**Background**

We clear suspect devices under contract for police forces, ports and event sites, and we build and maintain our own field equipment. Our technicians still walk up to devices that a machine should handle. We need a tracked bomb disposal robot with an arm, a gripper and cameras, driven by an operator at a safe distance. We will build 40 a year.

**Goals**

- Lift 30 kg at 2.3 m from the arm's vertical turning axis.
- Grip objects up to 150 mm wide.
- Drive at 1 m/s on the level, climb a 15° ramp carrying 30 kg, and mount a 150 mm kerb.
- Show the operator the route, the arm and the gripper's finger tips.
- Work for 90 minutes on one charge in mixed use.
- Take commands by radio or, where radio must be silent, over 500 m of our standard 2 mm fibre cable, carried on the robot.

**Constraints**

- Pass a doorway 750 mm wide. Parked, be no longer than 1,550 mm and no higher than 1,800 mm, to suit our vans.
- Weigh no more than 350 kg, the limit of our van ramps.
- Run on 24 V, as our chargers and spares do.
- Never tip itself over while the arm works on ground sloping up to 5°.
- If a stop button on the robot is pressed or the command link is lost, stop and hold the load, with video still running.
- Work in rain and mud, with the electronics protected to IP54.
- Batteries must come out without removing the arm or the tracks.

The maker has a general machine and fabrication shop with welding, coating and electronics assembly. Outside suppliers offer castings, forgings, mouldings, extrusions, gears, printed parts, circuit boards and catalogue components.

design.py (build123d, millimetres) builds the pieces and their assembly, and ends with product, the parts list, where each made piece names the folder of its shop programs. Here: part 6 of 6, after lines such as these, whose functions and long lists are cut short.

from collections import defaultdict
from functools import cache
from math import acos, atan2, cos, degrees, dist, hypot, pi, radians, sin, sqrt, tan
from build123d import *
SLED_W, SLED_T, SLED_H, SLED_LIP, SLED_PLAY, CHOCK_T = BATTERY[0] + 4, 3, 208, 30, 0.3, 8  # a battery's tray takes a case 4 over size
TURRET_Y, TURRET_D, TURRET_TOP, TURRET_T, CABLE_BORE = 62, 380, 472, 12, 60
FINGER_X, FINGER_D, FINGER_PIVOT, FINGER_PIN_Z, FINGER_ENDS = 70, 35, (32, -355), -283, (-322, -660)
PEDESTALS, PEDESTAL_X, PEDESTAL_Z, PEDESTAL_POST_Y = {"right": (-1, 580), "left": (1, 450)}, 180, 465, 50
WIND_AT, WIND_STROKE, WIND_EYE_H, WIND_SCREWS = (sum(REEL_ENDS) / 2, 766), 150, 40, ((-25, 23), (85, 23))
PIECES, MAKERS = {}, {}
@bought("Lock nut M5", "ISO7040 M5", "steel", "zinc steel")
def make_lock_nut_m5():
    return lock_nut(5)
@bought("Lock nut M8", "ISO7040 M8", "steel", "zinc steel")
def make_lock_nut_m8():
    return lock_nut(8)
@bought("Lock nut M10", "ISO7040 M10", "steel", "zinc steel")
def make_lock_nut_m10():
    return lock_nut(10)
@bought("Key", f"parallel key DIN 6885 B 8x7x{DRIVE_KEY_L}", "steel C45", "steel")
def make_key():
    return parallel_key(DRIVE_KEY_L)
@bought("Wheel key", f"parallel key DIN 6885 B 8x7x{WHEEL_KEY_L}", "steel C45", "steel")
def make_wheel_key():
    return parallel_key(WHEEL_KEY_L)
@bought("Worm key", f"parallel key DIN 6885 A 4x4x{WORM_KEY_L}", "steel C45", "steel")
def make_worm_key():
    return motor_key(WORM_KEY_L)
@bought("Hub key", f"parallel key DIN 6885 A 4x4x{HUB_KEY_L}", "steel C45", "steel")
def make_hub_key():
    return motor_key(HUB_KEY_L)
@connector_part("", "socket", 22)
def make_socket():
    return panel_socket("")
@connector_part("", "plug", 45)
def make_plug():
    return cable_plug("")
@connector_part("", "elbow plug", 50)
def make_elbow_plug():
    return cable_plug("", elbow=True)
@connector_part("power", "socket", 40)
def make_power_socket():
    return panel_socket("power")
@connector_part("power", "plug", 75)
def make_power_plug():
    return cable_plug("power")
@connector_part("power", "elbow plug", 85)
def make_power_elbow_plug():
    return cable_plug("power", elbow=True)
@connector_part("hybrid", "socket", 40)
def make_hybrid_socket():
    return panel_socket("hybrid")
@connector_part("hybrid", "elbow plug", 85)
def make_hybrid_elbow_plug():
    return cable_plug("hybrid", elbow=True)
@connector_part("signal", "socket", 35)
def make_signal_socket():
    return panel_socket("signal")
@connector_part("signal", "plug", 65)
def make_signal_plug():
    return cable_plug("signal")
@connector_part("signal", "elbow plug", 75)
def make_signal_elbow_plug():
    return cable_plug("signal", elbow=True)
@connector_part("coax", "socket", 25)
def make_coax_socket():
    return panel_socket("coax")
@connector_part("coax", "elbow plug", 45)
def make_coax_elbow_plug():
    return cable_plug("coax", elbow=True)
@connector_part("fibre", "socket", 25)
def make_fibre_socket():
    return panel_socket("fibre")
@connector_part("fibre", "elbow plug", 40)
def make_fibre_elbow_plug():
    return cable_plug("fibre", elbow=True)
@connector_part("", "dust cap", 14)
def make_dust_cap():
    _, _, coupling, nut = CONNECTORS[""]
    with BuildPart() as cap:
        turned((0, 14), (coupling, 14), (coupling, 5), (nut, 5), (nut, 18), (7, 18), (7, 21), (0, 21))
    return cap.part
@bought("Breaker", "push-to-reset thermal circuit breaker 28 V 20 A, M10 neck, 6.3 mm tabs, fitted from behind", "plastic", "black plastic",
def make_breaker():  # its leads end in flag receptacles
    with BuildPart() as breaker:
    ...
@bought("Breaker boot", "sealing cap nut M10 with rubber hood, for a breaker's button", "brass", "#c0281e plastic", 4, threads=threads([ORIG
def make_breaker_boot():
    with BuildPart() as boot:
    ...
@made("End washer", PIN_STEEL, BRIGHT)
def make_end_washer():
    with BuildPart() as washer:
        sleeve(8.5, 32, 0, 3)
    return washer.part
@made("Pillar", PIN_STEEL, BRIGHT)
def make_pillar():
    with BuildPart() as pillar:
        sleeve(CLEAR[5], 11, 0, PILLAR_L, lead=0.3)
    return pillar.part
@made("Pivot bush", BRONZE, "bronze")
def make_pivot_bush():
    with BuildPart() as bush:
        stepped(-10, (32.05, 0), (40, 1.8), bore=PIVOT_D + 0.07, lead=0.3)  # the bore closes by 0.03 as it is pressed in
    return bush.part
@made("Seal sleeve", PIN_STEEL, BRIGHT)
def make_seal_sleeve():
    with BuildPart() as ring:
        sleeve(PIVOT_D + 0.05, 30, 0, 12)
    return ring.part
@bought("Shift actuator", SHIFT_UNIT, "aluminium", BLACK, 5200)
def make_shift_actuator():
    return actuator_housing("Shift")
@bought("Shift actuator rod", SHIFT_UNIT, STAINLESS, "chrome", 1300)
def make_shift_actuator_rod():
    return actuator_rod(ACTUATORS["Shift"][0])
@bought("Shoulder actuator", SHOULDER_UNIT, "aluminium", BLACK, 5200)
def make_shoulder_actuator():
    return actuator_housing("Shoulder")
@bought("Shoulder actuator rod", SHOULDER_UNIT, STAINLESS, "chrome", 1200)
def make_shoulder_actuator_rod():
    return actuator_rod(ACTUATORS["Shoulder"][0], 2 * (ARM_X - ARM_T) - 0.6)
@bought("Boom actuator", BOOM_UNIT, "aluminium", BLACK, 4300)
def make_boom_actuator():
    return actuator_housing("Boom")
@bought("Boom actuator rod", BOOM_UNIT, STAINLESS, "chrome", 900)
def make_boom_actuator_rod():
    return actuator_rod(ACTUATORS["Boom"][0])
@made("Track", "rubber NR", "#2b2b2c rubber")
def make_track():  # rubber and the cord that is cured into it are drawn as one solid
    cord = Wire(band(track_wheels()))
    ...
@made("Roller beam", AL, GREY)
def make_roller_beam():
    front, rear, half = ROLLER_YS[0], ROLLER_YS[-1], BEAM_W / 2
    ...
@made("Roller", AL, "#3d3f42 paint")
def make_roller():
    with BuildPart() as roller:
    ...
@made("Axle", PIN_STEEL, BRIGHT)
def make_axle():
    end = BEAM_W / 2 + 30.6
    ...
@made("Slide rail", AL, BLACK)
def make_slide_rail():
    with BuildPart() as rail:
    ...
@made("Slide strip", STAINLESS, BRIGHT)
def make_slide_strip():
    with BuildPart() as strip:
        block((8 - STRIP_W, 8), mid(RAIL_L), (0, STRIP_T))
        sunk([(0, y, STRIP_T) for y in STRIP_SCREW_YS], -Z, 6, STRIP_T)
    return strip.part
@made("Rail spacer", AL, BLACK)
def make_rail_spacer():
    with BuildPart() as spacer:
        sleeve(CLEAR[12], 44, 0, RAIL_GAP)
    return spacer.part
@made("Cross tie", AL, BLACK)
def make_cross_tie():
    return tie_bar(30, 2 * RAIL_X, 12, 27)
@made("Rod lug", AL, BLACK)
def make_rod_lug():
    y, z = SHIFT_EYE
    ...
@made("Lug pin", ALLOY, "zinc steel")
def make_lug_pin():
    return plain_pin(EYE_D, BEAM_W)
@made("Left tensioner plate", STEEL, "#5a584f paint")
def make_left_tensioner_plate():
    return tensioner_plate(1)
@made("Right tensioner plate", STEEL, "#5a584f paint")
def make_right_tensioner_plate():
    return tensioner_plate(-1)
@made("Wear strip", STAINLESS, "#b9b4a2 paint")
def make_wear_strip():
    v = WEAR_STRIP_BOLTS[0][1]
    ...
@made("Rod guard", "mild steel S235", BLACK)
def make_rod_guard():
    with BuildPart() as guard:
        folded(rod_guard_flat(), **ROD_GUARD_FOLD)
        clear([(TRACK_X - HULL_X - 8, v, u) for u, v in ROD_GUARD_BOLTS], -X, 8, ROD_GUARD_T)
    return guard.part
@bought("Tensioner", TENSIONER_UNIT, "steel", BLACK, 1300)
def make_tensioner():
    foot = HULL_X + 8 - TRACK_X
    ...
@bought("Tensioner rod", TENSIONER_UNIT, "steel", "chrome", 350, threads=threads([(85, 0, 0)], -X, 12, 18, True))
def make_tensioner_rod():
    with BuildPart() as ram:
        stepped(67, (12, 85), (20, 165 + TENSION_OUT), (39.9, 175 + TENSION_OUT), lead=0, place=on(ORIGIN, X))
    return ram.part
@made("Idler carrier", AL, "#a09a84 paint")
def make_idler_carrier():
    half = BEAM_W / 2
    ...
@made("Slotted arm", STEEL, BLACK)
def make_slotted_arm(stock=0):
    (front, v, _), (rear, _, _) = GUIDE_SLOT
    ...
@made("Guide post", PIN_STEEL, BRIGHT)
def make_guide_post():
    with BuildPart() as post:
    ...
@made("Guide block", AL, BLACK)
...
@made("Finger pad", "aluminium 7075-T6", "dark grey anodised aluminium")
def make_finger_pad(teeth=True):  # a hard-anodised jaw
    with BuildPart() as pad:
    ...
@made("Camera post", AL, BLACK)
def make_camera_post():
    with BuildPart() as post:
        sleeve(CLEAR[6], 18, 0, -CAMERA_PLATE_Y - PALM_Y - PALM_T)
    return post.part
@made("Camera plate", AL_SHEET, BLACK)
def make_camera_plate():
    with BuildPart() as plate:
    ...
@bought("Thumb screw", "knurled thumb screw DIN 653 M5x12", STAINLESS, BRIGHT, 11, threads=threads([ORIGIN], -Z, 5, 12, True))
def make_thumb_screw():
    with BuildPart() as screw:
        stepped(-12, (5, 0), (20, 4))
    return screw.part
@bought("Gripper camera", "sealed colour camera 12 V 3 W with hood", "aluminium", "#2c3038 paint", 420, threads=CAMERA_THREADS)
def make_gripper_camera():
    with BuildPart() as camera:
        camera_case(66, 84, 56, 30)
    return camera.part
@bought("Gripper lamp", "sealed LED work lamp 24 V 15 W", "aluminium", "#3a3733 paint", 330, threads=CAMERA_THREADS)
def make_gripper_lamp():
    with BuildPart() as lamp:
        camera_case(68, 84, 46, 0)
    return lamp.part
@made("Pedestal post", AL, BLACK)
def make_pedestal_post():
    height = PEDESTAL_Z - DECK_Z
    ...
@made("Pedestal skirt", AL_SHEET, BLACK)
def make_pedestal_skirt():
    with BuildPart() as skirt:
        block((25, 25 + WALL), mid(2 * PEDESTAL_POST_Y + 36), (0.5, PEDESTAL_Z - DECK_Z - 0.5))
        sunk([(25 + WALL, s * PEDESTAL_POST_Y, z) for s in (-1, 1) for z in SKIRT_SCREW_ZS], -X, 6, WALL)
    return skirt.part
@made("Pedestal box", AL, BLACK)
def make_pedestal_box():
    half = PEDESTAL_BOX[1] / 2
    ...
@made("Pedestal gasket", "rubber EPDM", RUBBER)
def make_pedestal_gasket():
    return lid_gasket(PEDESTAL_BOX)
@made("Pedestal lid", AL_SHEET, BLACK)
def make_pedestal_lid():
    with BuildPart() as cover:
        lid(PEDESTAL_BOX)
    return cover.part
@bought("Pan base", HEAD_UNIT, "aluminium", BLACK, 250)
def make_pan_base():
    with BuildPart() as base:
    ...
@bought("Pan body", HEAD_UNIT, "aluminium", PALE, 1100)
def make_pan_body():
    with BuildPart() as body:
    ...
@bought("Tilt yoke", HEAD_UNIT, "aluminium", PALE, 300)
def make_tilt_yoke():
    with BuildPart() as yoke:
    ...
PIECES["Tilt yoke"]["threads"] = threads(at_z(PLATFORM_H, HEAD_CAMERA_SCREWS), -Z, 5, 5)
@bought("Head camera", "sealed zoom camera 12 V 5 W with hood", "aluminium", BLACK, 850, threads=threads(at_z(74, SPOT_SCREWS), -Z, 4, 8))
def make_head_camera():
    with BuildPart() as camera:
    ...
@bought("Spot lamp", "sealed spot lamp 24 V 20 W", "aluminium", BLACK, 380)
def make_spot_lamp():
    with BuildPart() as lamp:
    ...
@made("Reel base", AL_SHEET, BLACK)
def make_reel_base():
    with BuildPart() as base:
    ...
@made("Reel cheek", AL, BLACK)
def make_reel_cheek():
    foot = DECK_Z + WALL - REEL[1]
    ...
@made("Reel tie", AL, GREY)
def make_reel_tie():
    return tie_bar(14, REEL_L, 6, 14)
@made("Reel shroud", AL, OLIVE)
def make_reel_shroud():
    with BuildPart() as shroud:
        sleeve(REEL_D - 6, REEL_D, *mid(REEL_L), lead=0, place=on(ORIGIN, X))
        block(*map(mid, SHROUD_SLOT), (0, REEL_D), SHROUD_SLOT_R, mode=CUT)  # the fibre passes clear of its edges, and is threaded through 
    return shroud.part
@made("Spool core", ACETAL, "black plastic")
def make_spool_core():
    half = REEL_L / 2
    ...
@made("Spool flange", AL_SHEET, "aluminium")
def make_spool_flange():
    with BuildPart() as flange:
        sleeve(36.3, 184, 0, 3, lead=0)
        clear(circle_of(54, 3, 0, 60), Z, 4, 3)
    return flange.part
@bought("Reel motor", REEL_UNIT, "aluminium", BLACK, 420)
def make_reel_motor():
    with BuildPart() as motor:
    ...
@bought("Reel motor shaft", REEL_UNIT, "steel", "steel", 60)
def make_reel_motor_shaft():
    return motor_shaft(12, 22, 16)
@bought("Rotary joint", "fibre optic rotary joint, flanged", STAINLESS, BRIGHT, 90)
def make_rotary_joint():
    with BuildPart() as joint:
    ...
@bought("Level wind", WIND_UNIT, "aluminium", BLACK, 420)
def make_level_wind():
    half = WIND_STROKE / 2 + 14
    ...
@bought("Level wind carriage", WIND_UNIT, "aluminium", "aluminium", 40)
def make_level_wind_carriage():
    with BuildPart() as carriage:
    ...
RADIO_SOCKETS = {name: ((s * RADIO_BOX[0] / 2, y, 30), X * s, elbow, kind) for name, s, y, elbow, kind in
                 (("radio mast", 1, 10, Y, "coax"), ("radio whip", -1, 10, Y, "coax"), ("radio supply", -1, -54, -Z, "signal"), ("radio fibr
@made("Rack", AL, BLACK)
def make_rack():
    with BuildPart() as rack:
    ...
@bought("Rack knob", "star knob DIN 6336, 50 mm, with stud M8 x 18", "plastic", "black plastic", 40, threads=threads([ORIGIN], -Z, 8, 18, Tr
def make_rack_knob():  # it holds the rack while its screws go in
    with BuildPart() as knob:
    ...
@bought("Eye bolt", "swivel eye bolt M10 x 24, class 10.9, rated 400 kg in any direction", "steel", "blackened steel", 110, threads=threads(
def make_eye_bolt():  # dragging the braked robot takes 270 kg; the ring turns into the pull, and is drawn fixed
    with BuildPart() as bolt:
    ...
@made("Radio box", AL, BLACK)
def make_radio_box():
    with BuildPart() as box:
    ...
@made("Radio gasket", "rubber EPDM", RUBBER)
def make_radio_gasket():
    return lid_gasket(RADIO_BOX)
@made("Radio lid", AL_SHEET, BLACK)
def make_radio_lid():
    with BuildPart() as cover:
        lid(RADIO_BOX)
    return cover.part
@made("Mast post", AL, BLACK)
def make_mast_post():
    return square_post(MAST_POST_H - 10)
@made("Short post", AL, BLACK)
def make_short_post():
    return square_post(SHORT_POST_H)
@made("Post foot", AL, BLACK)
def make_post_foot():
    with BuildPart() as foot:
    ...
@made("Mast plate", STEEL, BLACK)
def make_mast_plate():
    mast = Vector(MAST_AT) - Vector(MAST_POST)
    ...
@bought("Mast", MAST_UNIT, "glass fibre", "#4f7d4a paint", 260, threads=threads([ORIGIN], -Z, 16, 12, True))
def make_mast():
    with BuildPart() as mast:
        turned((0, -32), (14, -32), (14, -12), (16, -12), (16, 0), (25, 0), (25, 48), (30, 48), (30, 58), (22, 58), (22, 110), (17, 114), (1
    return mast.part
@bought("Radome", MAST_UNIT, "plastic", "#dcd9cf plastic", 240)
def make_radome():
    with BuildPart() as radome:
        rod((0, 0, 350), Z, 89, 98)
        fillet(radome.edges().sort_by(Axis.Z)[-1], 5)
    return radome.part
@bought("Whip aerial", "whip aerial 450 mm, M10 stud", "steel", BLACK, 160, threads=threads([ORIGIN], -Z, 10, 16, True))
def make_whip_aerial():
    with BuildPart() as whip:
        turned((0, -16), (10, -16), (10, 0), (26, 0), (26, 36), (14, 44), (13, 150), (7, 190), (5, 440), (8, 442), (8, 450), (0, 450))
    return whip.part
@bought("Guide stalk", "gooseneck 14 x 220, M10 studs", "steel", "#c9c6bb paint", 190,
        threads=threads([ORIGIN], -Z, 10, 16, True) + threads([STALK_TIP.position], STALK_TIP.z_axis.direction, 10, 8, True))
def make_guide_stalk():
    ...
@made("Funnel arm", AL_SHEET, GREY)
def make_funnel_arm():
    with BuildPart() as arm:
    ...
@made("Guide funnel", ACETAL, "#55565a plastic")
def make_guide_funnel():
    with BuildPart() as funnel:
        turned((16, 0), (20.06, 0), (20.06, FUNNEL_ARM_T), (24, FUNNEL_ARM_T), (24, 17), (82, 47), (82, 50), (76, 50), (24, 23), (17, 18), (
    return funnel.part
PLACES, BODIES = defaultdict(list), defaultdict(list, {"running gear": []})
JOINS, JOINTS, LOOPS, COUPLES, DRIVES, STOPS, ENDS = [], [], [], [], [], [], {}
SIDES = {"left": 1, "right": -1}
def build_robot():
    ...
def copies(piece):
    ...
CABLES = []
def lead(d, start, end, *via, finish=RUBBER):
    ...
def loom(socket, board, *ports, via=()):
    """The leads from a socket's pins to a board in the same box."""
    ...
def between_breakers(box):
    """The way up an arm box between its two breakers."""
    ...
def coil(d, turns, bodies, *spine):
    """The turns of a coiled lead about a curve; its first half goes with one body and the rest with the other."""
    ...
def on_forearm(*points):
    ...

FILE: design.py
def harness():
    red = "#a3231b rubber"
    # In the hull
    for side, s in SIDES.items():
        x = s * SLED_W / 2
        lead(8, f"{side} battery plus", f"{side} fuse in", (x + 54, -222, 354.5), (x + 40, -248, 355), finish=red)
        lead(8, f"{side} fuse out", f"{side} socket plus", finish=red)
        lead(8, f"{side} battery minus", f"{side} socket minus", (x - 50, -28, 354), (x - 50, -90, 354), (x - 50, -215, 354), (x - 52, -246, 352), (x - 53, -254, 320))
    lead(8, "right plug plus", "left plug minus", (-88, -264, 168), (-40, -278, 158), (12, -278, 158), (42, -264, 172), finish=red)
    lead(8, "left plug plus", "main fuse 6", (95, -254, 166), (162, -253, 162), (180, -241, 164), (183, -200, 168), (180, -30, 206), (180, 40, 206), (180, 75, 206), (180, 200, 205), (165, 380, 205), (125, 450, 216), (88, 466, 210), finish=red)
    lead(8, "right plug minus", "traction driver 1", (-143, -253, 168), (-170, -246, 163), (-181, -215, 166), (-180, -30, 206), (-180, 40, 206), (-180, 75, 206), (-180, 200, 205), (-160, 330, 215), (-85, 376, 226))
    lead(8, "main fuse 1", "isolator in", (24, 446, 250), finish=red)
    lead(8, "isolator out", "contactor 1", (20, 290, 330), (85, 210, 290), finish=red)
    lead(8, "contactor 6", "traction driver 6", (145, 225, 250), (150, 290, 222), (120, 345, 220), (76, 374, 226), finish=red)
    lead(6, "contactor 1", "fuse block 6", (72, 222, 250), (30, 330, 240), (-20, 450, 222), finish=red)
    lead(8, "traction driver 6", "fuse block 5", (50, 402, 232), (-24, 456, 234), finish=red)
    lead(8, "traction driver 1", "fuse block 4", (-62, 400, 228), (-53, 450, 222))
    lead(5, "main fuse 1", "fuse block 3", (12, 480, 212), (-42, 482, 214), finish=red)
    lead(6, "charger fuse", "charger pins", (-38, 456, 226), (-50, 500, 268), (-50, 580, 324))
    lead(10, "traction driver 2", "right traction motor", (-44, 360, 275), (-50, 290, 320), (-70, 225, 305), (-115, 235, 293))
    lead(10, "traction driver 5", "left traction motor", (44, 360, 275), (50, 290, 320), (75, 235, 322), (117, 240, 297))
    lead(6, "logic fuse", "controller 1", (-72, 428, 210), (-126, 295, 216))
    lead(6, "logic fuse", "converter 6", (-36, 432, 204), (95, 410, 204), (120, 310, 204))
    lead(5, "traction driver 3", "controller 6", (-15, 360, 222), (-40, 290, 218))
    lead(5, "converter 1", "controller 6", (38, 282, 208), (-25, 272, 216))
    lead(4, "stop button", "stop board signals", (-45, 390, 320), (15, 230, 230))
    lead(4, "stop button", "controller 5", (-52, 385, 322), (-58, 290, 245))
    lead(4, "stop board a", "contactor 3", (25, 200, 225), (85, 195, 248))
    lead(4, "controller 5", "stop board in", (-58, 250, 218), (-40, 200, 205))
    lead(3, "controller 4", "stop board b", (-68, 245, 226), (-15, 172, 205))
    lead(3, "contactor 4", "controller 4", (95, 212, 244), (-55, 258, 236))
    lead(6, "shift fuse", "shift board in", (-105, 434, 210), (-160, 360, 198), (-162, 200, 200), (-150, 142, 194))
    lead(6, "reel fuse", "reel board in", (-34, 424, 214), (2, 340, 208), (28, 230, 196), (66, 140, 192))
    lead(6, "shift board b", "right flank pins", (-130, 100, 210))
    lead(6, "shift board a", "left flank pins", (-85, 140, 200), (100, 100, 226))
    lead(3, "shift board brake b", "right flank pins", (-100, 98, 212))
    lead(3, "shift board brake a", "left flank pins", (-55, 132, 196), (100, 94, 220))
    lead(3, "shift board signals", "right flank pins", (-100, 110, 216))
    lead(3, "shift board signals", "left flank pins", (-55, 118, 200), (100, 90, 228))
    lead(3, "controller 1", "shift board signals", (-120, 240, 226), (-82, 160, 205))
    lead(3, "shift board signals", "reel board signals", (-50, 112, 190), (120, 112, 195))
    lead(6, "controller 2", "right deck pins", (-100, 295, 226), (-55, 370, 250), (-58, 452, 335))
    lead(6, "controller 4", "left deck pins", (-60, 288, 236), (30, 365, 300), (70, 396, 345))
    lead(5, "controller 4", "radio deck pins", (-58, 296, 230), (25, 440, 290), (62, 464, 348))
    for port, x in (("a", 96), ("b", 90), ("signals", 104)):
        lead(4, f"reel board {port}", "radio deck pins", (x, 152, 215), (30, 260, 265), (40, 420, 316), (62, 460, 348))
    lead(4, "controller 3", "trunk fuse", (-94, 290, 216), (-72, 426, 218))  # bus, 12 V and video join the trunk here
    lead(12, "trunk fuse", "arm trunk outlet", (-54, 428, 244), (-18, 345, 270), (-12, 140, 285), (0, TURRET_Y + 18, 366), "turret", (0, TURRET_Y, 450), (0, TURRET_Y, 480),
         (0, 67, 507), (0, 89, 540), (0, 197, 578), (0, 216, 630), (0, 199, 668), (0, 120, 707))  # a loop round the rear cheek tie gives the shoulder its slack
    # Flanks and rear deck
    for side, s in SIDES.items():
        lead(6, f"{side} flank", f"{side} shift actuator", (s * 241, 160, 201))
        x, y = s * PEDESTAL_X, PEDESTALS[side][1]
        lead(6, f"{side} pedestal rear", f"{side} head", (x, y + 130, 630), (x - s * 8, y + 178, 672), (x - s * 14, y + 222, 632), (x - s * 20, y + 178, 592),
             f"{side} pan", (x - s * 12, y + 104, 610))  # a free loop of 400; half a turn takes 260
        lead(6, f"{side} pedestal rear", f"{side} camera", (x + 10, y + 140, 650), (x + 16, y + 180, 735),
             f"{side} tilt", (x + 10, y + 150, 806), (x + 2, y + 88, 806))  # slack for half a turn
        loom(f"{side} pedestal front", f"{side} head", "in", "signals")
        loom(f"{side} pedestal rear", f"{side} head", "a", "b", "signals", "lamp")
        lead(3, f"{side} pedestal front pins", f"{side} pedestal rear pins")
    lead(5, "right pedestal rear", "spot lamp", (-187, 712, 660), (-186, 725, 780), "right tilt", (-185, 711, 879), (-184, 684, 899), (-181, 647, 881))
    lead(8, "right deck", "right pedestal front", (-88, 462, 510))
    lead(8, "left deck", "left pedestal front", (86, 378, 500), (112, 334, 531))
    lead(8, "radio deck", "radio supply", (90, 480, 470), (120, 535, 440), (150, 620, 420))
    lead(5, "radio deck", "reel motor", (88, 478, 482), (120, 540, 462), (170, 590, 480), (176, 620, 506))
    lead(4, "radio deck", "level wind", (92, 480, 500), (150, 620, 570), (186, 735, 580))
    lead(3, "rotary joint", "radio fibre", (-122, 672, 495), (-120, 708, 440), (-104, 738, 418))
    lead(2, "spool", "funnel", (WIND_AT[0], WIND_AT[1] - 20, 597), (WIND_AT[0], WIND_AT[1], 606), (-15, 790, 660), (-85, 772, 790))  # the fibre, wound in
    lead(6, "mast", "radio mast", (-205, 742, 615), (-140, 756, 612), (-111, 766, 596), (-106, 776, 565), (-101, 781, 528))
    lead(5, "whip", "radio whip", (159, 784, 645))
    for name in RADIO_SOCKETS:
        lead(3, name + " pins", name + " port")

    # Arm
    lead(7, "turret motor", "turret motor outlet", (-132, -106, 532), (-124, -58, 598), (-88, 40, 665), "shoulder", (-88, 140, 765), (-112, 200, 860), (-104, 155, 910))
    lead(7, "shoulder actuator", "shoulder outlet", (-80, -52, 742), (-80, -16, 690), (-78, 4, 610), (-80, 55, 590), (-74, 120, 690), "shoulder", (-97, 162, 815))
    lead(5, "turret encoder", "turret encoder outlet", (128, 95, 492), (127, 112, 495), (118, 140, 525), (85, 145, 640), "shoulder", (98, 160, 820))
    lead(4, "load pin", "turret encoder outlet", (52, -66, 566), (72, -10, 612), (76, 100, 650), (80, 140, 690), "shoulder", (92, 158, 815))
    lead(12, "arm link outlet", "upper link outlet", (88, 160, 925), (35, 185, 975), (-8, 155, 1020))
    lead(7, "right boom outlet", "right boom actuator", (-13, 111, 1246), (-18, 185, 1246),
         "right boom actuator", (-63, 199, 1235), (-94, 169, 1239))  # slack for the boom's lowest pitch
    lead(7, "left boom outlet", "left boom actuator", (32, 100, 1215), (105, 140, 1260), (130, 160, 1330), "left boom actuator", (98, 135, 1374))
    lead(5, "telescope motor", "telescope outlet", *coil(24, 34, ("boom", "shoulder"), (-136, 262, 1392), (-128, 245, 1240), (-92, 195, 1085)), (-30, 165, 1052), (8, 140, 1066))
    hanging = ((84, -108, 1216), (86, -108, 1050), (94, -104, 925), (140, -68, 878), (186, -30, 925), (194, -18, 1100), (194, -18, 1322))
    over = ((-14, 118, 1172), (14, 140, 1196), (58, 88, 1215), (58, -10, 1245), (74, -68, 1246))
    lead(11, "nose outlet", "nose inlet", *over, *coil(66, 26, ("shoulder", "telescope"), *hanging))
    lead(5, "nose outlet", "nose inlet", *((x, y, z - 9) for x, y, z in over), *coil(30, 44, ("shoulder", "telescope"), *hanging))  # it hangs inside the heavy coil
    # In the arm's boxes, supply and bus are spliced from each inlet to its boards and on to the next outlet
    for box, inlet, outlet in (("lower", "arm trunk outlet", "arm link outlet"), ("upper", "upper link outlet", "nose outlet")):
        lead(5, inlet + " pins", outlet + " pins", *between_breakers(box))
        for board in (box + " 1", box + " 2"):
            lead(3, inlet + " pins", board + " breaker line")
            lead(3, board + " breaker load", board + " board in")
            loom(inlet, board, "signals", via=() if board == "upper 1" else between_breakers(box))
    lead(3, "upper 1 breaker load", "nose outlet pins")
    lead(4, "nose inlet pins", "forearm outlet pins")
    loom("nose inlet", "nose", "in", "signals")
    for outlet, board, bridge in (("shoulder", "lower 1", "a"), ("left boom", "upper 2", "a"), ("right boom", "upper 2", "b"), ("telescope", "upper 1", "a"),
                                  ("roll", "nose", "a"), ("wrist", "nose", "b")):
        loom(outlet + " outlet", board, bridge, "brake " + bridge, "signals")
    loom("nose outlet", "upper 1", "b", "brake b", "signals", via=between_breakers("upper")[::-1])
    loom("accessory outlet", "lower 1", "b")
    loom("turret motor outlet", "lower 2", "a", "brake a")
    loom("turret encoder outlet", "lower 1", "signals")
    loom("arm link outlet", "lower 2", "b")
    loom("forearm outlet", "nose", "lamp", "signals")
    lead(5, "telescope motor pins", "telescope motor leads")
    lead(4, "roll motor pins", "roll motor leads")

    # Wrist and gripper
    lead(6, "roll outlet", "roll motor", (252, -28, 1464), (240, -22, 1496), (205, -20, 1502))
    lead(5, "roll outlet", "roll brake", (212, -28, 1480), (170, -32, 1492), (80, -55, 1515), (16, -86, 1523))
    lead(7, "wrist outlet", "wrist motor", (200, -235, 1388), (198, -268, 1480), "boom roll", (165, -300, 1580), (118, -315, 1600))
    lead(8, "forearm outlet", "forearm", (262, -128, 1380), (245, -205, 1500), "boom roll", (178, -335, 1595), (158, -425, 1575), "forearm", *on_forearm((68, -60, 10), (84, -72, -75), (62, -74, -127)))
    lead(4, "forearm outlet", "tool terminals", (268, -128, 1380), (254, -205, 1500), "boom roll", (200, -275, 1556), (160, -298, 1540))
    lead(4, "forearm pins", "gripper roll motor")
    lead(4, "forearm", "slip ring", *on_forearm((42, -60, -148), (22, -48, -185), (4, -57, -212), (0, -52, -228), (0, -44, -229.7), (0, -20, -229.7)))  # inside the circle that the camera sweeps
    lead(4, "slip ring left", "gripper camera", *on_forearm((36, 0, -270.5), (45, -18, -268), (52, -44, -240), (55, -62, -180), (36, -88, -172)))
    lead(4, "slip ring left", "gripper lamp", *on_forearm((36, 0, -270.5), (45, -20, -274), (70, -46, -245), (125, -62, -205), (138, -88, -215)))
    lead(4, "slip ring right", "jaw motor", *on_forearm((-36, 0, -270.5), (-44, -25, -282), (-34, -50, -335), (-32, -82, -388), (-14, -112, -404)))
    return CABLES


if __name__ == "__main__":
    order = build_robot()
    assembly = Compound(children=[
        *copies("Lock nut M5"),  # Lock nut M5
        *copies("Lock nut M8"),  # Lock nut M8
        *copies("Lock nut M10"),  # Lock nut M10
        *copies("Key"),  # Key
        *copies("Wheel key"),  # Wheel key
        *copies("Worm key"),  # Worm key
        *copies("Hub key"),  # Hub key
        *copies("Socket"),  # Socket
        *copies("Plug"),  # Plug
        *copies("Elbow plug"),  # Elbow plug
        *copies("Power socket"),  # Power socket
        *copies("Power plug"),  # Power plug
        *copies("Power elbow plug"),  # Power elbow plug
        *copies("Hybrid socket"),  # Hybrid socket
        *copies("Hybrid elbow plug"),  # Hybrid elbow plug
        *copies("Signal socket"),  # Signal socket
        *copies("Signal plug"),  # Signal plug
        *copies("Signal elbow plug"),  # Signal elbow plug
        *copies("Coax socket"),  # Coax socket
        *copies("Coax elbow plug"),  # Coax elbow plug
        *copies("Fibre socket"),  # Fibre socket
        *copies("Fibre elbow plug"),  # Fibre elbow plug
        *copies("Dust cap"),  # Dust cap
        *copies("Breaker"),  # Breaker
        *copies("Breaker boot"),  # Breaker boot
        *copies("End washer"),  # End washer
        *copies("Pillar"),  # Pillar
        *copies("Pivot bush"),  # Pivot bush
        *copies("Seal sleeve"),  # Seal sleeve
        *copies("Shift actuator"),  # Shift actuator
        *copies("Shift actuator rod"),  # Shift actuator rod
        *copies("Shoulder actuator"),  # Shoulder actuator
        *copies("Shoulder actuator rod"),  # Shoulder actuator rod
        *copies("Boom actuator"),  # Boom actuator
        *copies("Boom actuator rod"),  # Boom actuator rod
        *copies("Track"),  # Track
        *copies("Roller beam"),  # Roller beam
        *copies("Roller"),  # Roller
        *copies("Axle"),  # Axle
        *copies("Slide rail"),  # Slide rail
        *copies("Slide strip"),  # Slide strip
        *copies("Rail spacer"),  # Rail spacer
        *copies("Cross tie"),  # Cross tie
        *copies("Rod lug"),  # Rod lug
        *copies("Lug pin"),  # Lug pin
        *copies("Left tensioner plate"),  # Left tensioner plate
        *copies("Right tensioner plate"),  # Right tensioner plate
        *copies("Wear strip"),  # Wear strip
        *copies("Rod guard"),  # Rod guard
        *copies("Tensioner"),  # Tensioner
        *copies("Tensioner rod"),  # Tensioner rod
        *copies("Idler carrier"),  # Idler carrier
        *copies("Slotted arm"),  # Slotted arm
        *copies("Guide post"),  # Guide post
        *copies("Guide block"),  # Guide block
        *copies("Guide key"),  # Guide key
        *copies("Sprocket"),  # Sprocket
        *copies("Sprocket ring"),  # Sprocket ring
        *copies("Bearing cartridge"),  # Bearing cartridge
        *copies("Bearing cap"),  # Bearing cap
        *copies("Drive shaft"),  # Drive shaft
        *copies("Shaft seal"),  # Shaft seal
        *copies("Traction motor"),  # Traction motor
        *copies("Traction motor hub"),  # Traction motor hub
        *copies("Actuator bracket"),  # Actuator bracket
        *copies("Actuator stud"),  # Actuator stud
        *copies("Stern skid"),  # Stern skid
        *copies("Slide shoe"),  # Slide shoe
        *copies("Shoe keeper"),  # Shoe keeper
        *copies("Hull nose"),  # Hull nose
        *copies("Nose rib"),  # Nose rib
        *copies("Upper nose rib"),  # Upper nose rib
        *copies("Hull floor"),  # Hull floor
        *copies("Hull side"),  # Hull side
        *copies("Wing screw"),  # Wing screw
        *copies("Hull back"),  # Hull back
        *copies("Stern frame"),  # Stern frame
        *copies("Stern gasket"),  # Stern gasket
        *copies("Stern cover"),  # Stern cover
        *copies("Hull rim"),  # Hull rim
        *copies("Floor bearer"),  # Floor bearer
        *copies("Bulkhead"),  # Bulkhead
        *copies("Bulkhead flange"),  # Bulkhead flange
        *copies("Cable gland"),  # Cable gland
        *copies("Deck gasket"),  # Deck gasket
        *copies("Deck"),  # Deck
        *copies("Guard stay"),  # Guard stay
        *copies("Guard rail"),  # Guard rail
        *copies("Chest handle"),  # Chest handle
        *copies("Battery"),  # Battery
        *copies("Cable lug"),  # Cable lug
        *copies("Lug washer"),  # Lug washer
        *copies("Terminal boot"),  # Terminal boot
        *copies("Battery tray"),  # Battery tray
        *copies("Battery fuse"),  # Battery fuse
        *copies("Battery socket"),  # Battery socket
        *copies("Battery plug"),  # Battery plug
        *copies("Tray handle"),  # Tray handle
        *copies("Battery post"),  # Battery post
        *copies("Battery chock"),  # Battery chock
        *copies("Battery strap"),  # Battery strap
        *copies("Battery pad"),  # Battery pad
        *copies("Battery gate"),  # Battery gate
        *copies("Electronics tray"),  # Electronics tray
        *copies("Traction driver"),  # Traction driver
        *copies("Controller"),  # Controller
        *copies("Converter"),  # Converter
        *copies("Contactor"),  # Contactor
        *copies("Main fuse"),  # Main fuse
        *copies("Fuse block"),  # Fuse block
        *copies("Radio"),  # Radio
        *copies("Driver board"),  # Driver board
        *copies("Gripper driver board"),  # Gripper driver board
        *copies("Reel driver board"),  # Reel driver board
        *copies("Head driver board"),  # Head driver board
        *copies("Stop board"),  # Stop board
        *copies("Board frame"),  # Board frame
        *copies("Stop button"),  # Stop button
        *copies("Isolator"),  # Isolator
        *copies("Slewing outer ring"),  # Slewing outer ring
        *copies("Slewing inner ring"),  # Slewing inner ring
        *copies("Slewing seat"),  # Slewing seat
        *copies("Slewing gear"),  # Slewing gear
        *copies("Slewing pinion"),  # Slewing pinion
        *copies("Turret hub"),  # Turret hub
        *copies("Turret plate"),  # Turret plate
        *copies("Trunk grommet"),  # Trunk grommet
        *copies("Turret drum"),  # Turret drum
        *copies("Turret motor"),  # Turret motor
        *copies("Turret motor shaft"),  # Turret motor shaft
        *copies("Turret encoder"),  # Turret encoder
        *copies("Turret encoder shaft"),  # Turret encoder shaft
        *copies("Encoder cover"),  # Encoder cover
        *copies("Lead grommet"),  # Lead grommet
        *copies("Socket housing"),  # Socket housing
        *copies("Shoulder foot"),  # Shoulder foot
        *copies("Shoulder cheek"),  # Shoulder cheek
        *copies("Cheek tie"),  # Cheek tie
        *copies("Shoulder pin"),  # Shoulder pin
        *copies("Shoulder clevis"),  # Shoulder clevis
        *copies("Load pin"),  # Load pin
        *copies("Arm side"),  # Arm side
        *copies("Arm web"),  # Arm web
        *copies("Arm front web"),  # Arm front web
        *copies("Arm end web"),  # Arm end web
        *copies("Boom stop"),  # Boom stop
        *copies("Eye pin"),  # Eye pin
        *copies("Boom pin"),  # Boom pin
        *copies("Cross shaft"),  # Cross shaft
        *copies("Lower arm box"),  # Lower arm box
        *copies("Lower arm gasket"),  # Lower arm gasket
        *copies("Lower arm lid"),  # Lower arm lid
        *copies("Upper arm box"),  # Upper arm box
        *copies("Upper arm gasket"),  # Upper arm gasket
        *copies("Upper arm lid"),  # Upper arm lid
        *copies("Cradle"),  # Cradle
        *copies("Clamp saddle"),  # Clamp saddle
        *copies("Clamp cap"),  # Clamp cap
        *copies("Clamping lever"),  # Clamping lever
        *copies("Boom collar"),  # Boom collar
        *copies("Outer tube"),  # Outer tube
        *copies("Inner tube"),  # Inner tube
        *copies("Tube plug"),  # Tube plug
        *copies("Nose bush"),  # Nose bush
        *copies("Tube end"),  # Tube end
        *copies("Tube guide"),  # Tube guide
        *copies("Ball nut"),  # Ball nut
        *copies("Ball screw"),  # Ball screw
        *copies("Tail washer"),  # Tail washer
        *copies("Tail nut"),  # Tail nut
        *copies("Tail block"),  # Tail block
        *copies("Tail plate"),  # Tail plate
        *copies("Tail cover"),  # Tail cover
        *copies("Tail gear"),  # Tail gear
        *copies("Motor mount"),  # Motor mount
        *copies("Motor can"),  # Motor can
        *copies("Can end"),  # Can end
        *copies("Telescope motor"),  # Telescope motor
        *copies("Telescope motor shaft"),  # Telescope motor shaft
        *copies("Nose bracket"),  # Nose bracket
        *copies("Roll neck"),  # Roll neck
        *copies("Roll spacer"),  # Roll spacer
        *copies("Roll shaft"),  # Roll shaft
        *copies("Roll plate"),  # Roll plate
        *copies("Roll cover"),  # Roll cover
        *copies("Worm housing"),  # Worm housing
        *copies("Worm"),  # Worm
        *copies("Worm shim"),  # Worm shim
        *copies("Worm wheel"),  # Worm wheel
        *copies("Wheel spacer"),  # Wheel spacer
        *copies("Worm cap"),  # Worm cap
        *copies("Roll brake"),  # Roll brake
        *copies("Roll brake shaft"),  # Roll brake shaft
        *copies("Wrist motor"),  # Wrist motor
        *copies("Wrist motor shaft"),  # Wrist motor shaft
        *copies("Roll motor"),  # Roll motor
        *copies("Roll motor shaft"),  # Roll motor shaft
        *copies("Roll motor box"),  # Roll motor box
        *copies("Roll motor gasket"),  # Roll motor gasket
        *copies("Roll motor lid"),  # Roll motor lid
        *copies("Nose box"),  # Nose box
        *copies("Nose gasket"),  # Nose gasket
        *copies("Nose lid"),  # Nose lid
        *copies("Wrist root"),  # Wrist root
        *copies("Left wrist cheek"),  # Left wrist cheek
        *copies("Right wrist cheek"),  # Right wrist cheek
        *copies("Wrist shaft"),  # Wrist shaft
        *copies("Yoke plate"),  # Yoke plate
        *copies("Tool terminal box"),  # Tool terminal box
        *copies("Forearm"),  # Forearm
        *copies("Forearm lid"),  # Forearm lid
        *copies("Forearm flange"),  # Forearm flange
        *copies("Gripper roll motor"),  # Gripper roll motor
        *copies("Gripper roll motor shaft"),  # Gripper roll motor shaft
        *copies("Wrist outer ring"),  # Wrist outer ring
        *copies("Wrist inner ring"),  # Wrist inner ring
        *copies("Slip ring stator"),  # Slip ring stator
        *copies("Slip ring rotor"),  # Slip ring rotor
        *copies("Wrist collar"),  # Wrist collar
        *copies("Gripper hub"),  # Gripper hub
        *copies("Jaw bush"),  # Jaw bush
        *copies("Palm block"),  # Palm block
        *copies("Palm plate"),  # Palm plate
        *copies("Jaw motor plate"),  # Jaw motor plate
        *copies("Jaw motor"),  # Jaw motor
        *copies("Jaw motor shaft"),  # Jaw motor shaft
        *copies("Jaw screw"),  # Jaw screw
        *copies("Thrust cage"),  # Thrust cage
        *copies("Thrust washer"),  # Thrust washer
        *copies("Jaw nut"),  # Jaw nut
        *copies("Jaw link"),  # Jaw link
        *copies("Housing dowel"),  # Housing dowel
        *copies("Neck dowel"),  # Neck dowel
        *copies("Nut pin"),  # Nut pin
        *copies("Finger pin"),  # Finger pin
        *copies("Knuckle pin"),  # Knuckle pin
        *copies("Knuckle"),  # Knuckle
        *copies("Knuckle cap"),  # Knuckle cap
        *copies("Finger"),  # Finger
        *copies("Finger head"),  # Finger head
        *copies("Finger pad"),  # Finger pad
        *copies("Camera post"),  # Camera post
        *copies("Camera plate"),  # Camera plate
        *copies("Thumb screw"),  # Thumb screw
        *copies("Gripper camera"),  # Gripper camera
        *copies("Gripper lamp"),  # Gripper lamp
        *copies("Pedestal post"),  # Pedestal post
        *copies("Pedestal skirt"),  # Pedestal skirt
        *copies("Pedestal box"),  # Pedestal box
        *copies("Pedestal gasket"),  # Pedestal gasket
        *copies("Pedestal lid"),  # Pedestal lid
        *copies("Pan base"),  # Pan base
        *copies("Pan body"),  # Pan body
        *copies("Tilt yoke"),  # Tilt yoke
        *copies("Head camera"),  # Head camera
        *copies("Spot lamp"),  # Spot lamp
        *copies("Reel base"),  # Reel base
        *copies("Reel cheek"),  # Reel cheek
        *copies("Reel tie"),  # Reel tie
        *copies("Reel shroud"),  # Reel shroud
        *copies("Spool core"),  # Spool core
        *copies("Spool flange"),  # Spool flange
        *copies("Reel motor"),  # Reel motor
        *copies("Reel motor shaft"),  # Reel motor shaft
        *copies("Rotary joint"),  # Rotary joint
        *copies("Level wind"),  # Level wind
        *copies("Level wind carriage"),  # Level wind carriage
        *copies("Rack"),  # Rack
        *copies("Rack knob"),  # Rack knob
        *copies("Eye bolt"),  # Eye bolt
        *copies("Radio box"),  # Radio box
        *copies("Radio gasket"),  # Radio gasket
        *copies("Radio lid"),  # Radio lid
        *copies("Mast post"),  # Mast post
        *copies("Short post"),  # Short post
        *copies("Post foot"),  # Post foot
        *copies("Mast plate"),  # Mast plate
        *copies("Mast"),  # Mast
        *copies("Radome"),  # Radome
        *copies("Whip aerial"),  # Whip aerial
        *copies("Guide stalk"),  # Guide stalk
        *copies("Funnel arm"),  # Funnel arm
        *copies("Guide funnel"),  # Guide funnel
        *copies("Cap screw M4x10"),  # Cap screw M4x10
        *copies("Cap screw M3x12"),  # Cap screw M3x12
        *copies("Cap screw M6x14"),  # Cap screw M6x14
        *copies("Cap screw M8x30"),  # Cap screw M8x30
        *copies("Cap screw M12x25"),  # Cap screw M12x25
        *copies("Countersunk screw M8x20"),  # Countersunk screw M8x20
        *copies("Bearing 6004 outer"),  # Bearing 6004 outer
        *copies("Bearing 6004 inner"),  # Bearing 6004 inner
        *copies("Button screw M8x16"),  # Button screw M8x16
        *copies("Cap screw M6x16"),  # Cap screw M6x16
        *copies("Cap screw M8x25"),  # Cap screw M8x25
        *copies("Cap screw M8x16"),  # Cap screw M8x16
        *copies("Button screw M8x35"),  # Button screw M8x35
        *copies("Bearing 6005 outer"),  # Bearing 6005 outer
        *copies("Bearing 6005 inner"),  # Bearing 6005 inner
        *copies("Bearing 3305 outer"),  # Bearing 3305 outer
        *copies("Bearing 3305 inner"),  # Bearing 3305 inner
        *copies("Countersunk screw M4x20"),  # Countersunk screw M4x20
        *copies("Cap screw M8x90"),  # Cap screw M8x90
        *copies("Cap screw M8x20"),  # Cap screw M8x20
        *copies("Button screw M6x16"),  # Button screw M6x16
        *copies("Button screw M8x20"),  # Button screw M8x20
        *copies("Cap screw M12x35"),  # Cap screw M12x35
        *copies("Countersunk screw M6x20"),  # Countersunk screw M6x20
        *copies("Cap screw M12x80"),  # Cap screw M12x80
        *copies("Cap screw M8x40"),  # Cap screw M8x40
        *copies("Countersunk screw M5x40"),  # Countersunk screw M5x40
        *copies("Countersunk screw M5x20"),  # Countersunk screw M5x20
        *copies("Countersunk screw M8x25"),  # Countersunk screw M8x25
        *copies("Countersunk screw M6x16"),  # Countersunk screw M6x16
        *copies("Button screw M4x12"),  # Button screw M4x12
        *copies("Countersunk screw M6x10"),  # Countersunk screw M6x10
        *copies("Cap screw M5x10"),  # Cap screw M5x10
        *copies("Cap screw M4x12"),  # Cap screw M4x12
        *copies("Set screw M5x12"),  # Set screw M5x12
        *copies("Button screw M6x20"),  # Button screw M6x20
        *copies("Countersunk screw M5x16"),  # Countersunk screw M5x16
        *copies("Cap screw M6x12"),  # Cap screw M6x12
        *copies("Cap screw M5x16"),  # Cap screw M5x16
        *copies("Cap screw M5x20"),  # Cap screw M5x20
        *copies("Cap screw M10x30"),  # Cap screw M10x30
        *copies("Cap screw M8x60"),  # Cap screw M8x60
        *copies("Cap screw M6x70"),  # Cap screw M6x70
        *copies("Cap screw M5x50"),  # Cap screw M5x50
        *copies("Cap screw M8x70"),  # Cap screw M8x70
        *copies("Countersunk screw M8x30"),  # Countersunk screw M8x30
        *copies("Cap screw M10x25"),  # Cap screw M10x25
        *copies("Cap screw M5x12"),  # Cap screw M5x12
        *copies("Cap screw M5x60"),  # Cap screw M5x60
        *copies("Set screw M5x6"),  # Set screw M5x6
        *copies("Cap screw M8x55"),  # Cap screw M8x55
        *copies("Button screw M3x8"),  # Button screw M3x8
        *copies("Cap screw M4x30"),  # Cap screw M4x30
        *copies("Button screw M5x16"),  # Button screw M5x16
        *copies("Bearing 3201 outer"),  # Bearing 3201 outer
        *copies("Bearing 3201 inner"),  # Bearing 3201 inner
        *copies("Cap screw M5x40"),  # Cap screw M5x40
        *copies("Button screw M4x10"),  # Button screw M4x10
        *copies("Countersunk screw M5x45"),  # Countersunk screw M5x45
        *copies("Button screw M6x12"),  # Button screw M6x12
        *copies("Cap screw M6x30"),  # Cap screw M6x30
        *copies("Bearing NU1005 outer"),  # Bearing NU1005 outer
        *copies("Bearing NU1005 inner"),  # Bearing NU1005 inner
        *copies("Bearing 7204 outer"),  # Bearing 7204 outer
        *copies("Bearing 7204 inner"),  # Bearing 7204 inner
        *copies("Cap screw M4x40"),  # Cap screw M4x40
        *copies("Countersunk screw M4x16"),  # Countersunk screw M4x16
        *copies("Countersunk screw M5x25"),  # Countersunk screw M5x25
        *copies("Countersunk screw M6x25"),  # Countersunk screw M6x25
        *copies("Countersunk screw M8x35"),  # Countersunk screw M8x35
        *copies("Cap screw M4x16"),  # Cap screw M4x16
        *copies("Countersunk screw M4x10"),  # Countersunk screw M4x10
        *copies("Set screw M3x4"),  # Set screw M3x4
        *copies("Button screw M4x25"),  # Button screw M4x25
        *copies("Countersunk screw M5x12"),  # Countersunk screw M5x12
        *copies("Cap screw M10x35"),  # Cap screw M10x35
        *copies("Button screw M5x12"),  # Button screw M5x12
        *copies("Countersunk screw M6x40"),  # Countersunk screw M6x40
        *copies("Cap screw M6x20"),  # Cap screw M6x20
    ])
    product = {
        "name": "Tracked bomb disposal robot",
        "yearly": 40,
        "pieces": PIECES, "bodies": BODIES, "joins": JOINS, "joints": JOINTS, "stops": STOPS, "loops": LOOPS,
        "couples": COUPLES, "drives": DRIVES, "order": order,
        # The controller takes the arm's moment from the load pin and the axes' sensors, at rest too, reads the inclinometer, and stops any move that leaves
        # less than 8 degrees of slope in hand. On the level that allows, at this reach from the turret's axis (the tipping load in brackets):
        #   within 25 degrees of ahead, hull back: 30 kg at the full 2.3 m (70). Over either end, hull toward the load: 30 kg at 1.8 m (50).
        #   abeam: 30 kg at 1.5 m (52), 20 kg at 1.8 m (34), 7 kg at 2.3 m (17).
        # It runs the telescope only while the load twists the boom by less than 90 N m: 30 kg hanging, or 9 kg held out sideways.
        "tools": [{"on": "Palm block-1", "at": on_forearm((0, 0, FINGER_ENDS[1] + 20))[0], "payload_kg": 30}],
        # 24 V, 125 A (200 for a minute), in 16 mm2: two 12 V batteries, each with its own 150 A fuse and plug, in series; main fuse, isolator, contactor.
        # Ahead of the isolator, 20 A: the charging socket.
        # Ahead of the contactor, 15 A: controller, converter, camera heads and stop board, so video and radio outlast a stop.
        # Behind it: traction driver; shift board, 20 A; reel board, 5 A; the arm's trunk, 50 A on two poles each way (its motors total 46 A).
        # 12 V, 8 A (cameras, radio) and 5 V, 4 A (the hull's logic): the converter. Each driver board makes the 5 V of its own sensors.
        # The stop button's first contact lies in the contactor's coil circuit. Its second, and the watchdog, drop the stop board's relay, in series with it.
        # The controller reads back the coil and the contactor's mirror contact. With the contactor open, all spring brakes close.
        # Traction motors, their brakes and encoders: traction driver, 2 x 100 A, by the two 10 mm leads.
        # A driver board has two bridges, a and b, each with gate drivers, a shunt, a brake output and a slow fuse (10 A; 3 A up to 50 W; 1 A up to 15 W), and a lamp output.
        #   It reads potentiometers itself; encoders answer on the RS-485 bus. A motor's plug has 8 poles: motor 2, brake 2, sensor 4.
        #   shift board: both shift actuators, by the flank sockets. reel board: reel motor and level wind, by the radio's deck socket (17 of 19 poles).
        #   head boards: pan, tilt and spot lamp; with the camera, 14 of 19 poles.
        #   trunk, 10 of 12 poles: 24 V 4 (4 mm2), bus 2, 12 V 2, video 2. Each board in the arm's two boxes has a 20 A breaker.
        #   lower 1: shoulder actuator, accessory socket, turret encoder and load pin. lower 2: turret motor with its brake, jaw motor.
        #   arm link, 12 of 12 poles: as the trunk, and jaw motor 2.
        #   upper 1: telescope motor (thin coil), gripper roll. upper 2: both boom actuators.
        #   heavy coil, 10 of 16 poles: 24 V 4 (1.5 mm2 on 20 A poles, two each way behind the breaker of upper 1; the nose's 11 A lose 0.8 V),
        #     and in 0.5 mm2 behind 3 A fuses jaw motor 2, gripper roll 2, its brake 2. The coil inside it, the other 6: bus 2, 12 V 2 (2 A), video 2.
        #   nose board: roll motor and its brake, wrist motor, gripper lamp.
        #   forearm lead, 18 of 19 poles: 24 V for the tool terminals 2 (2 A), gripper roll 2, its brake 2, and the slip ring's 12: jaw motor, lamp, 12 V, video, bus and 5 V, 2 each.
        "cables": harness(),
        "spec": {"grams": 300000, "volts": 24},  # the mass is an estimate
        "show": [{"move": {"left track": 360, "right track": 360, "reel": -300, "right pan": -30, "left pan": 30, "right tilt": -20, "left tilt": -20,
                           "level wind": 40, "gripper camera": 47, "gripper lamp": 31}, "seconds": 1},
                 {"move": {"turret": -20, "shoulder": 62, "boom": -42, "telescope": 280, "forearm": -50, "jaw screw": 1200}, "seconds": 1.8},
                 {"move": {"jaw screw": -1500}, "seconds": 0.6},
                 {"move": {"turret": 35, "shoulder": 25, "boom": -40, "forearm": -90, "boom roll": 45, "gripper roll": 90, "right pan": 25, "left pan": 0}, "seconds": 1.6},
                 {"move": {"turret": 0, "shoulder": 0, "boom": 0, "telescope": 0, "forearm": 0, "boom roll": 0, "gripper roll": 0, "right pan": 0, "right tilt": 0, "left tilt": 0}, "seconds": 1.4}],
    }
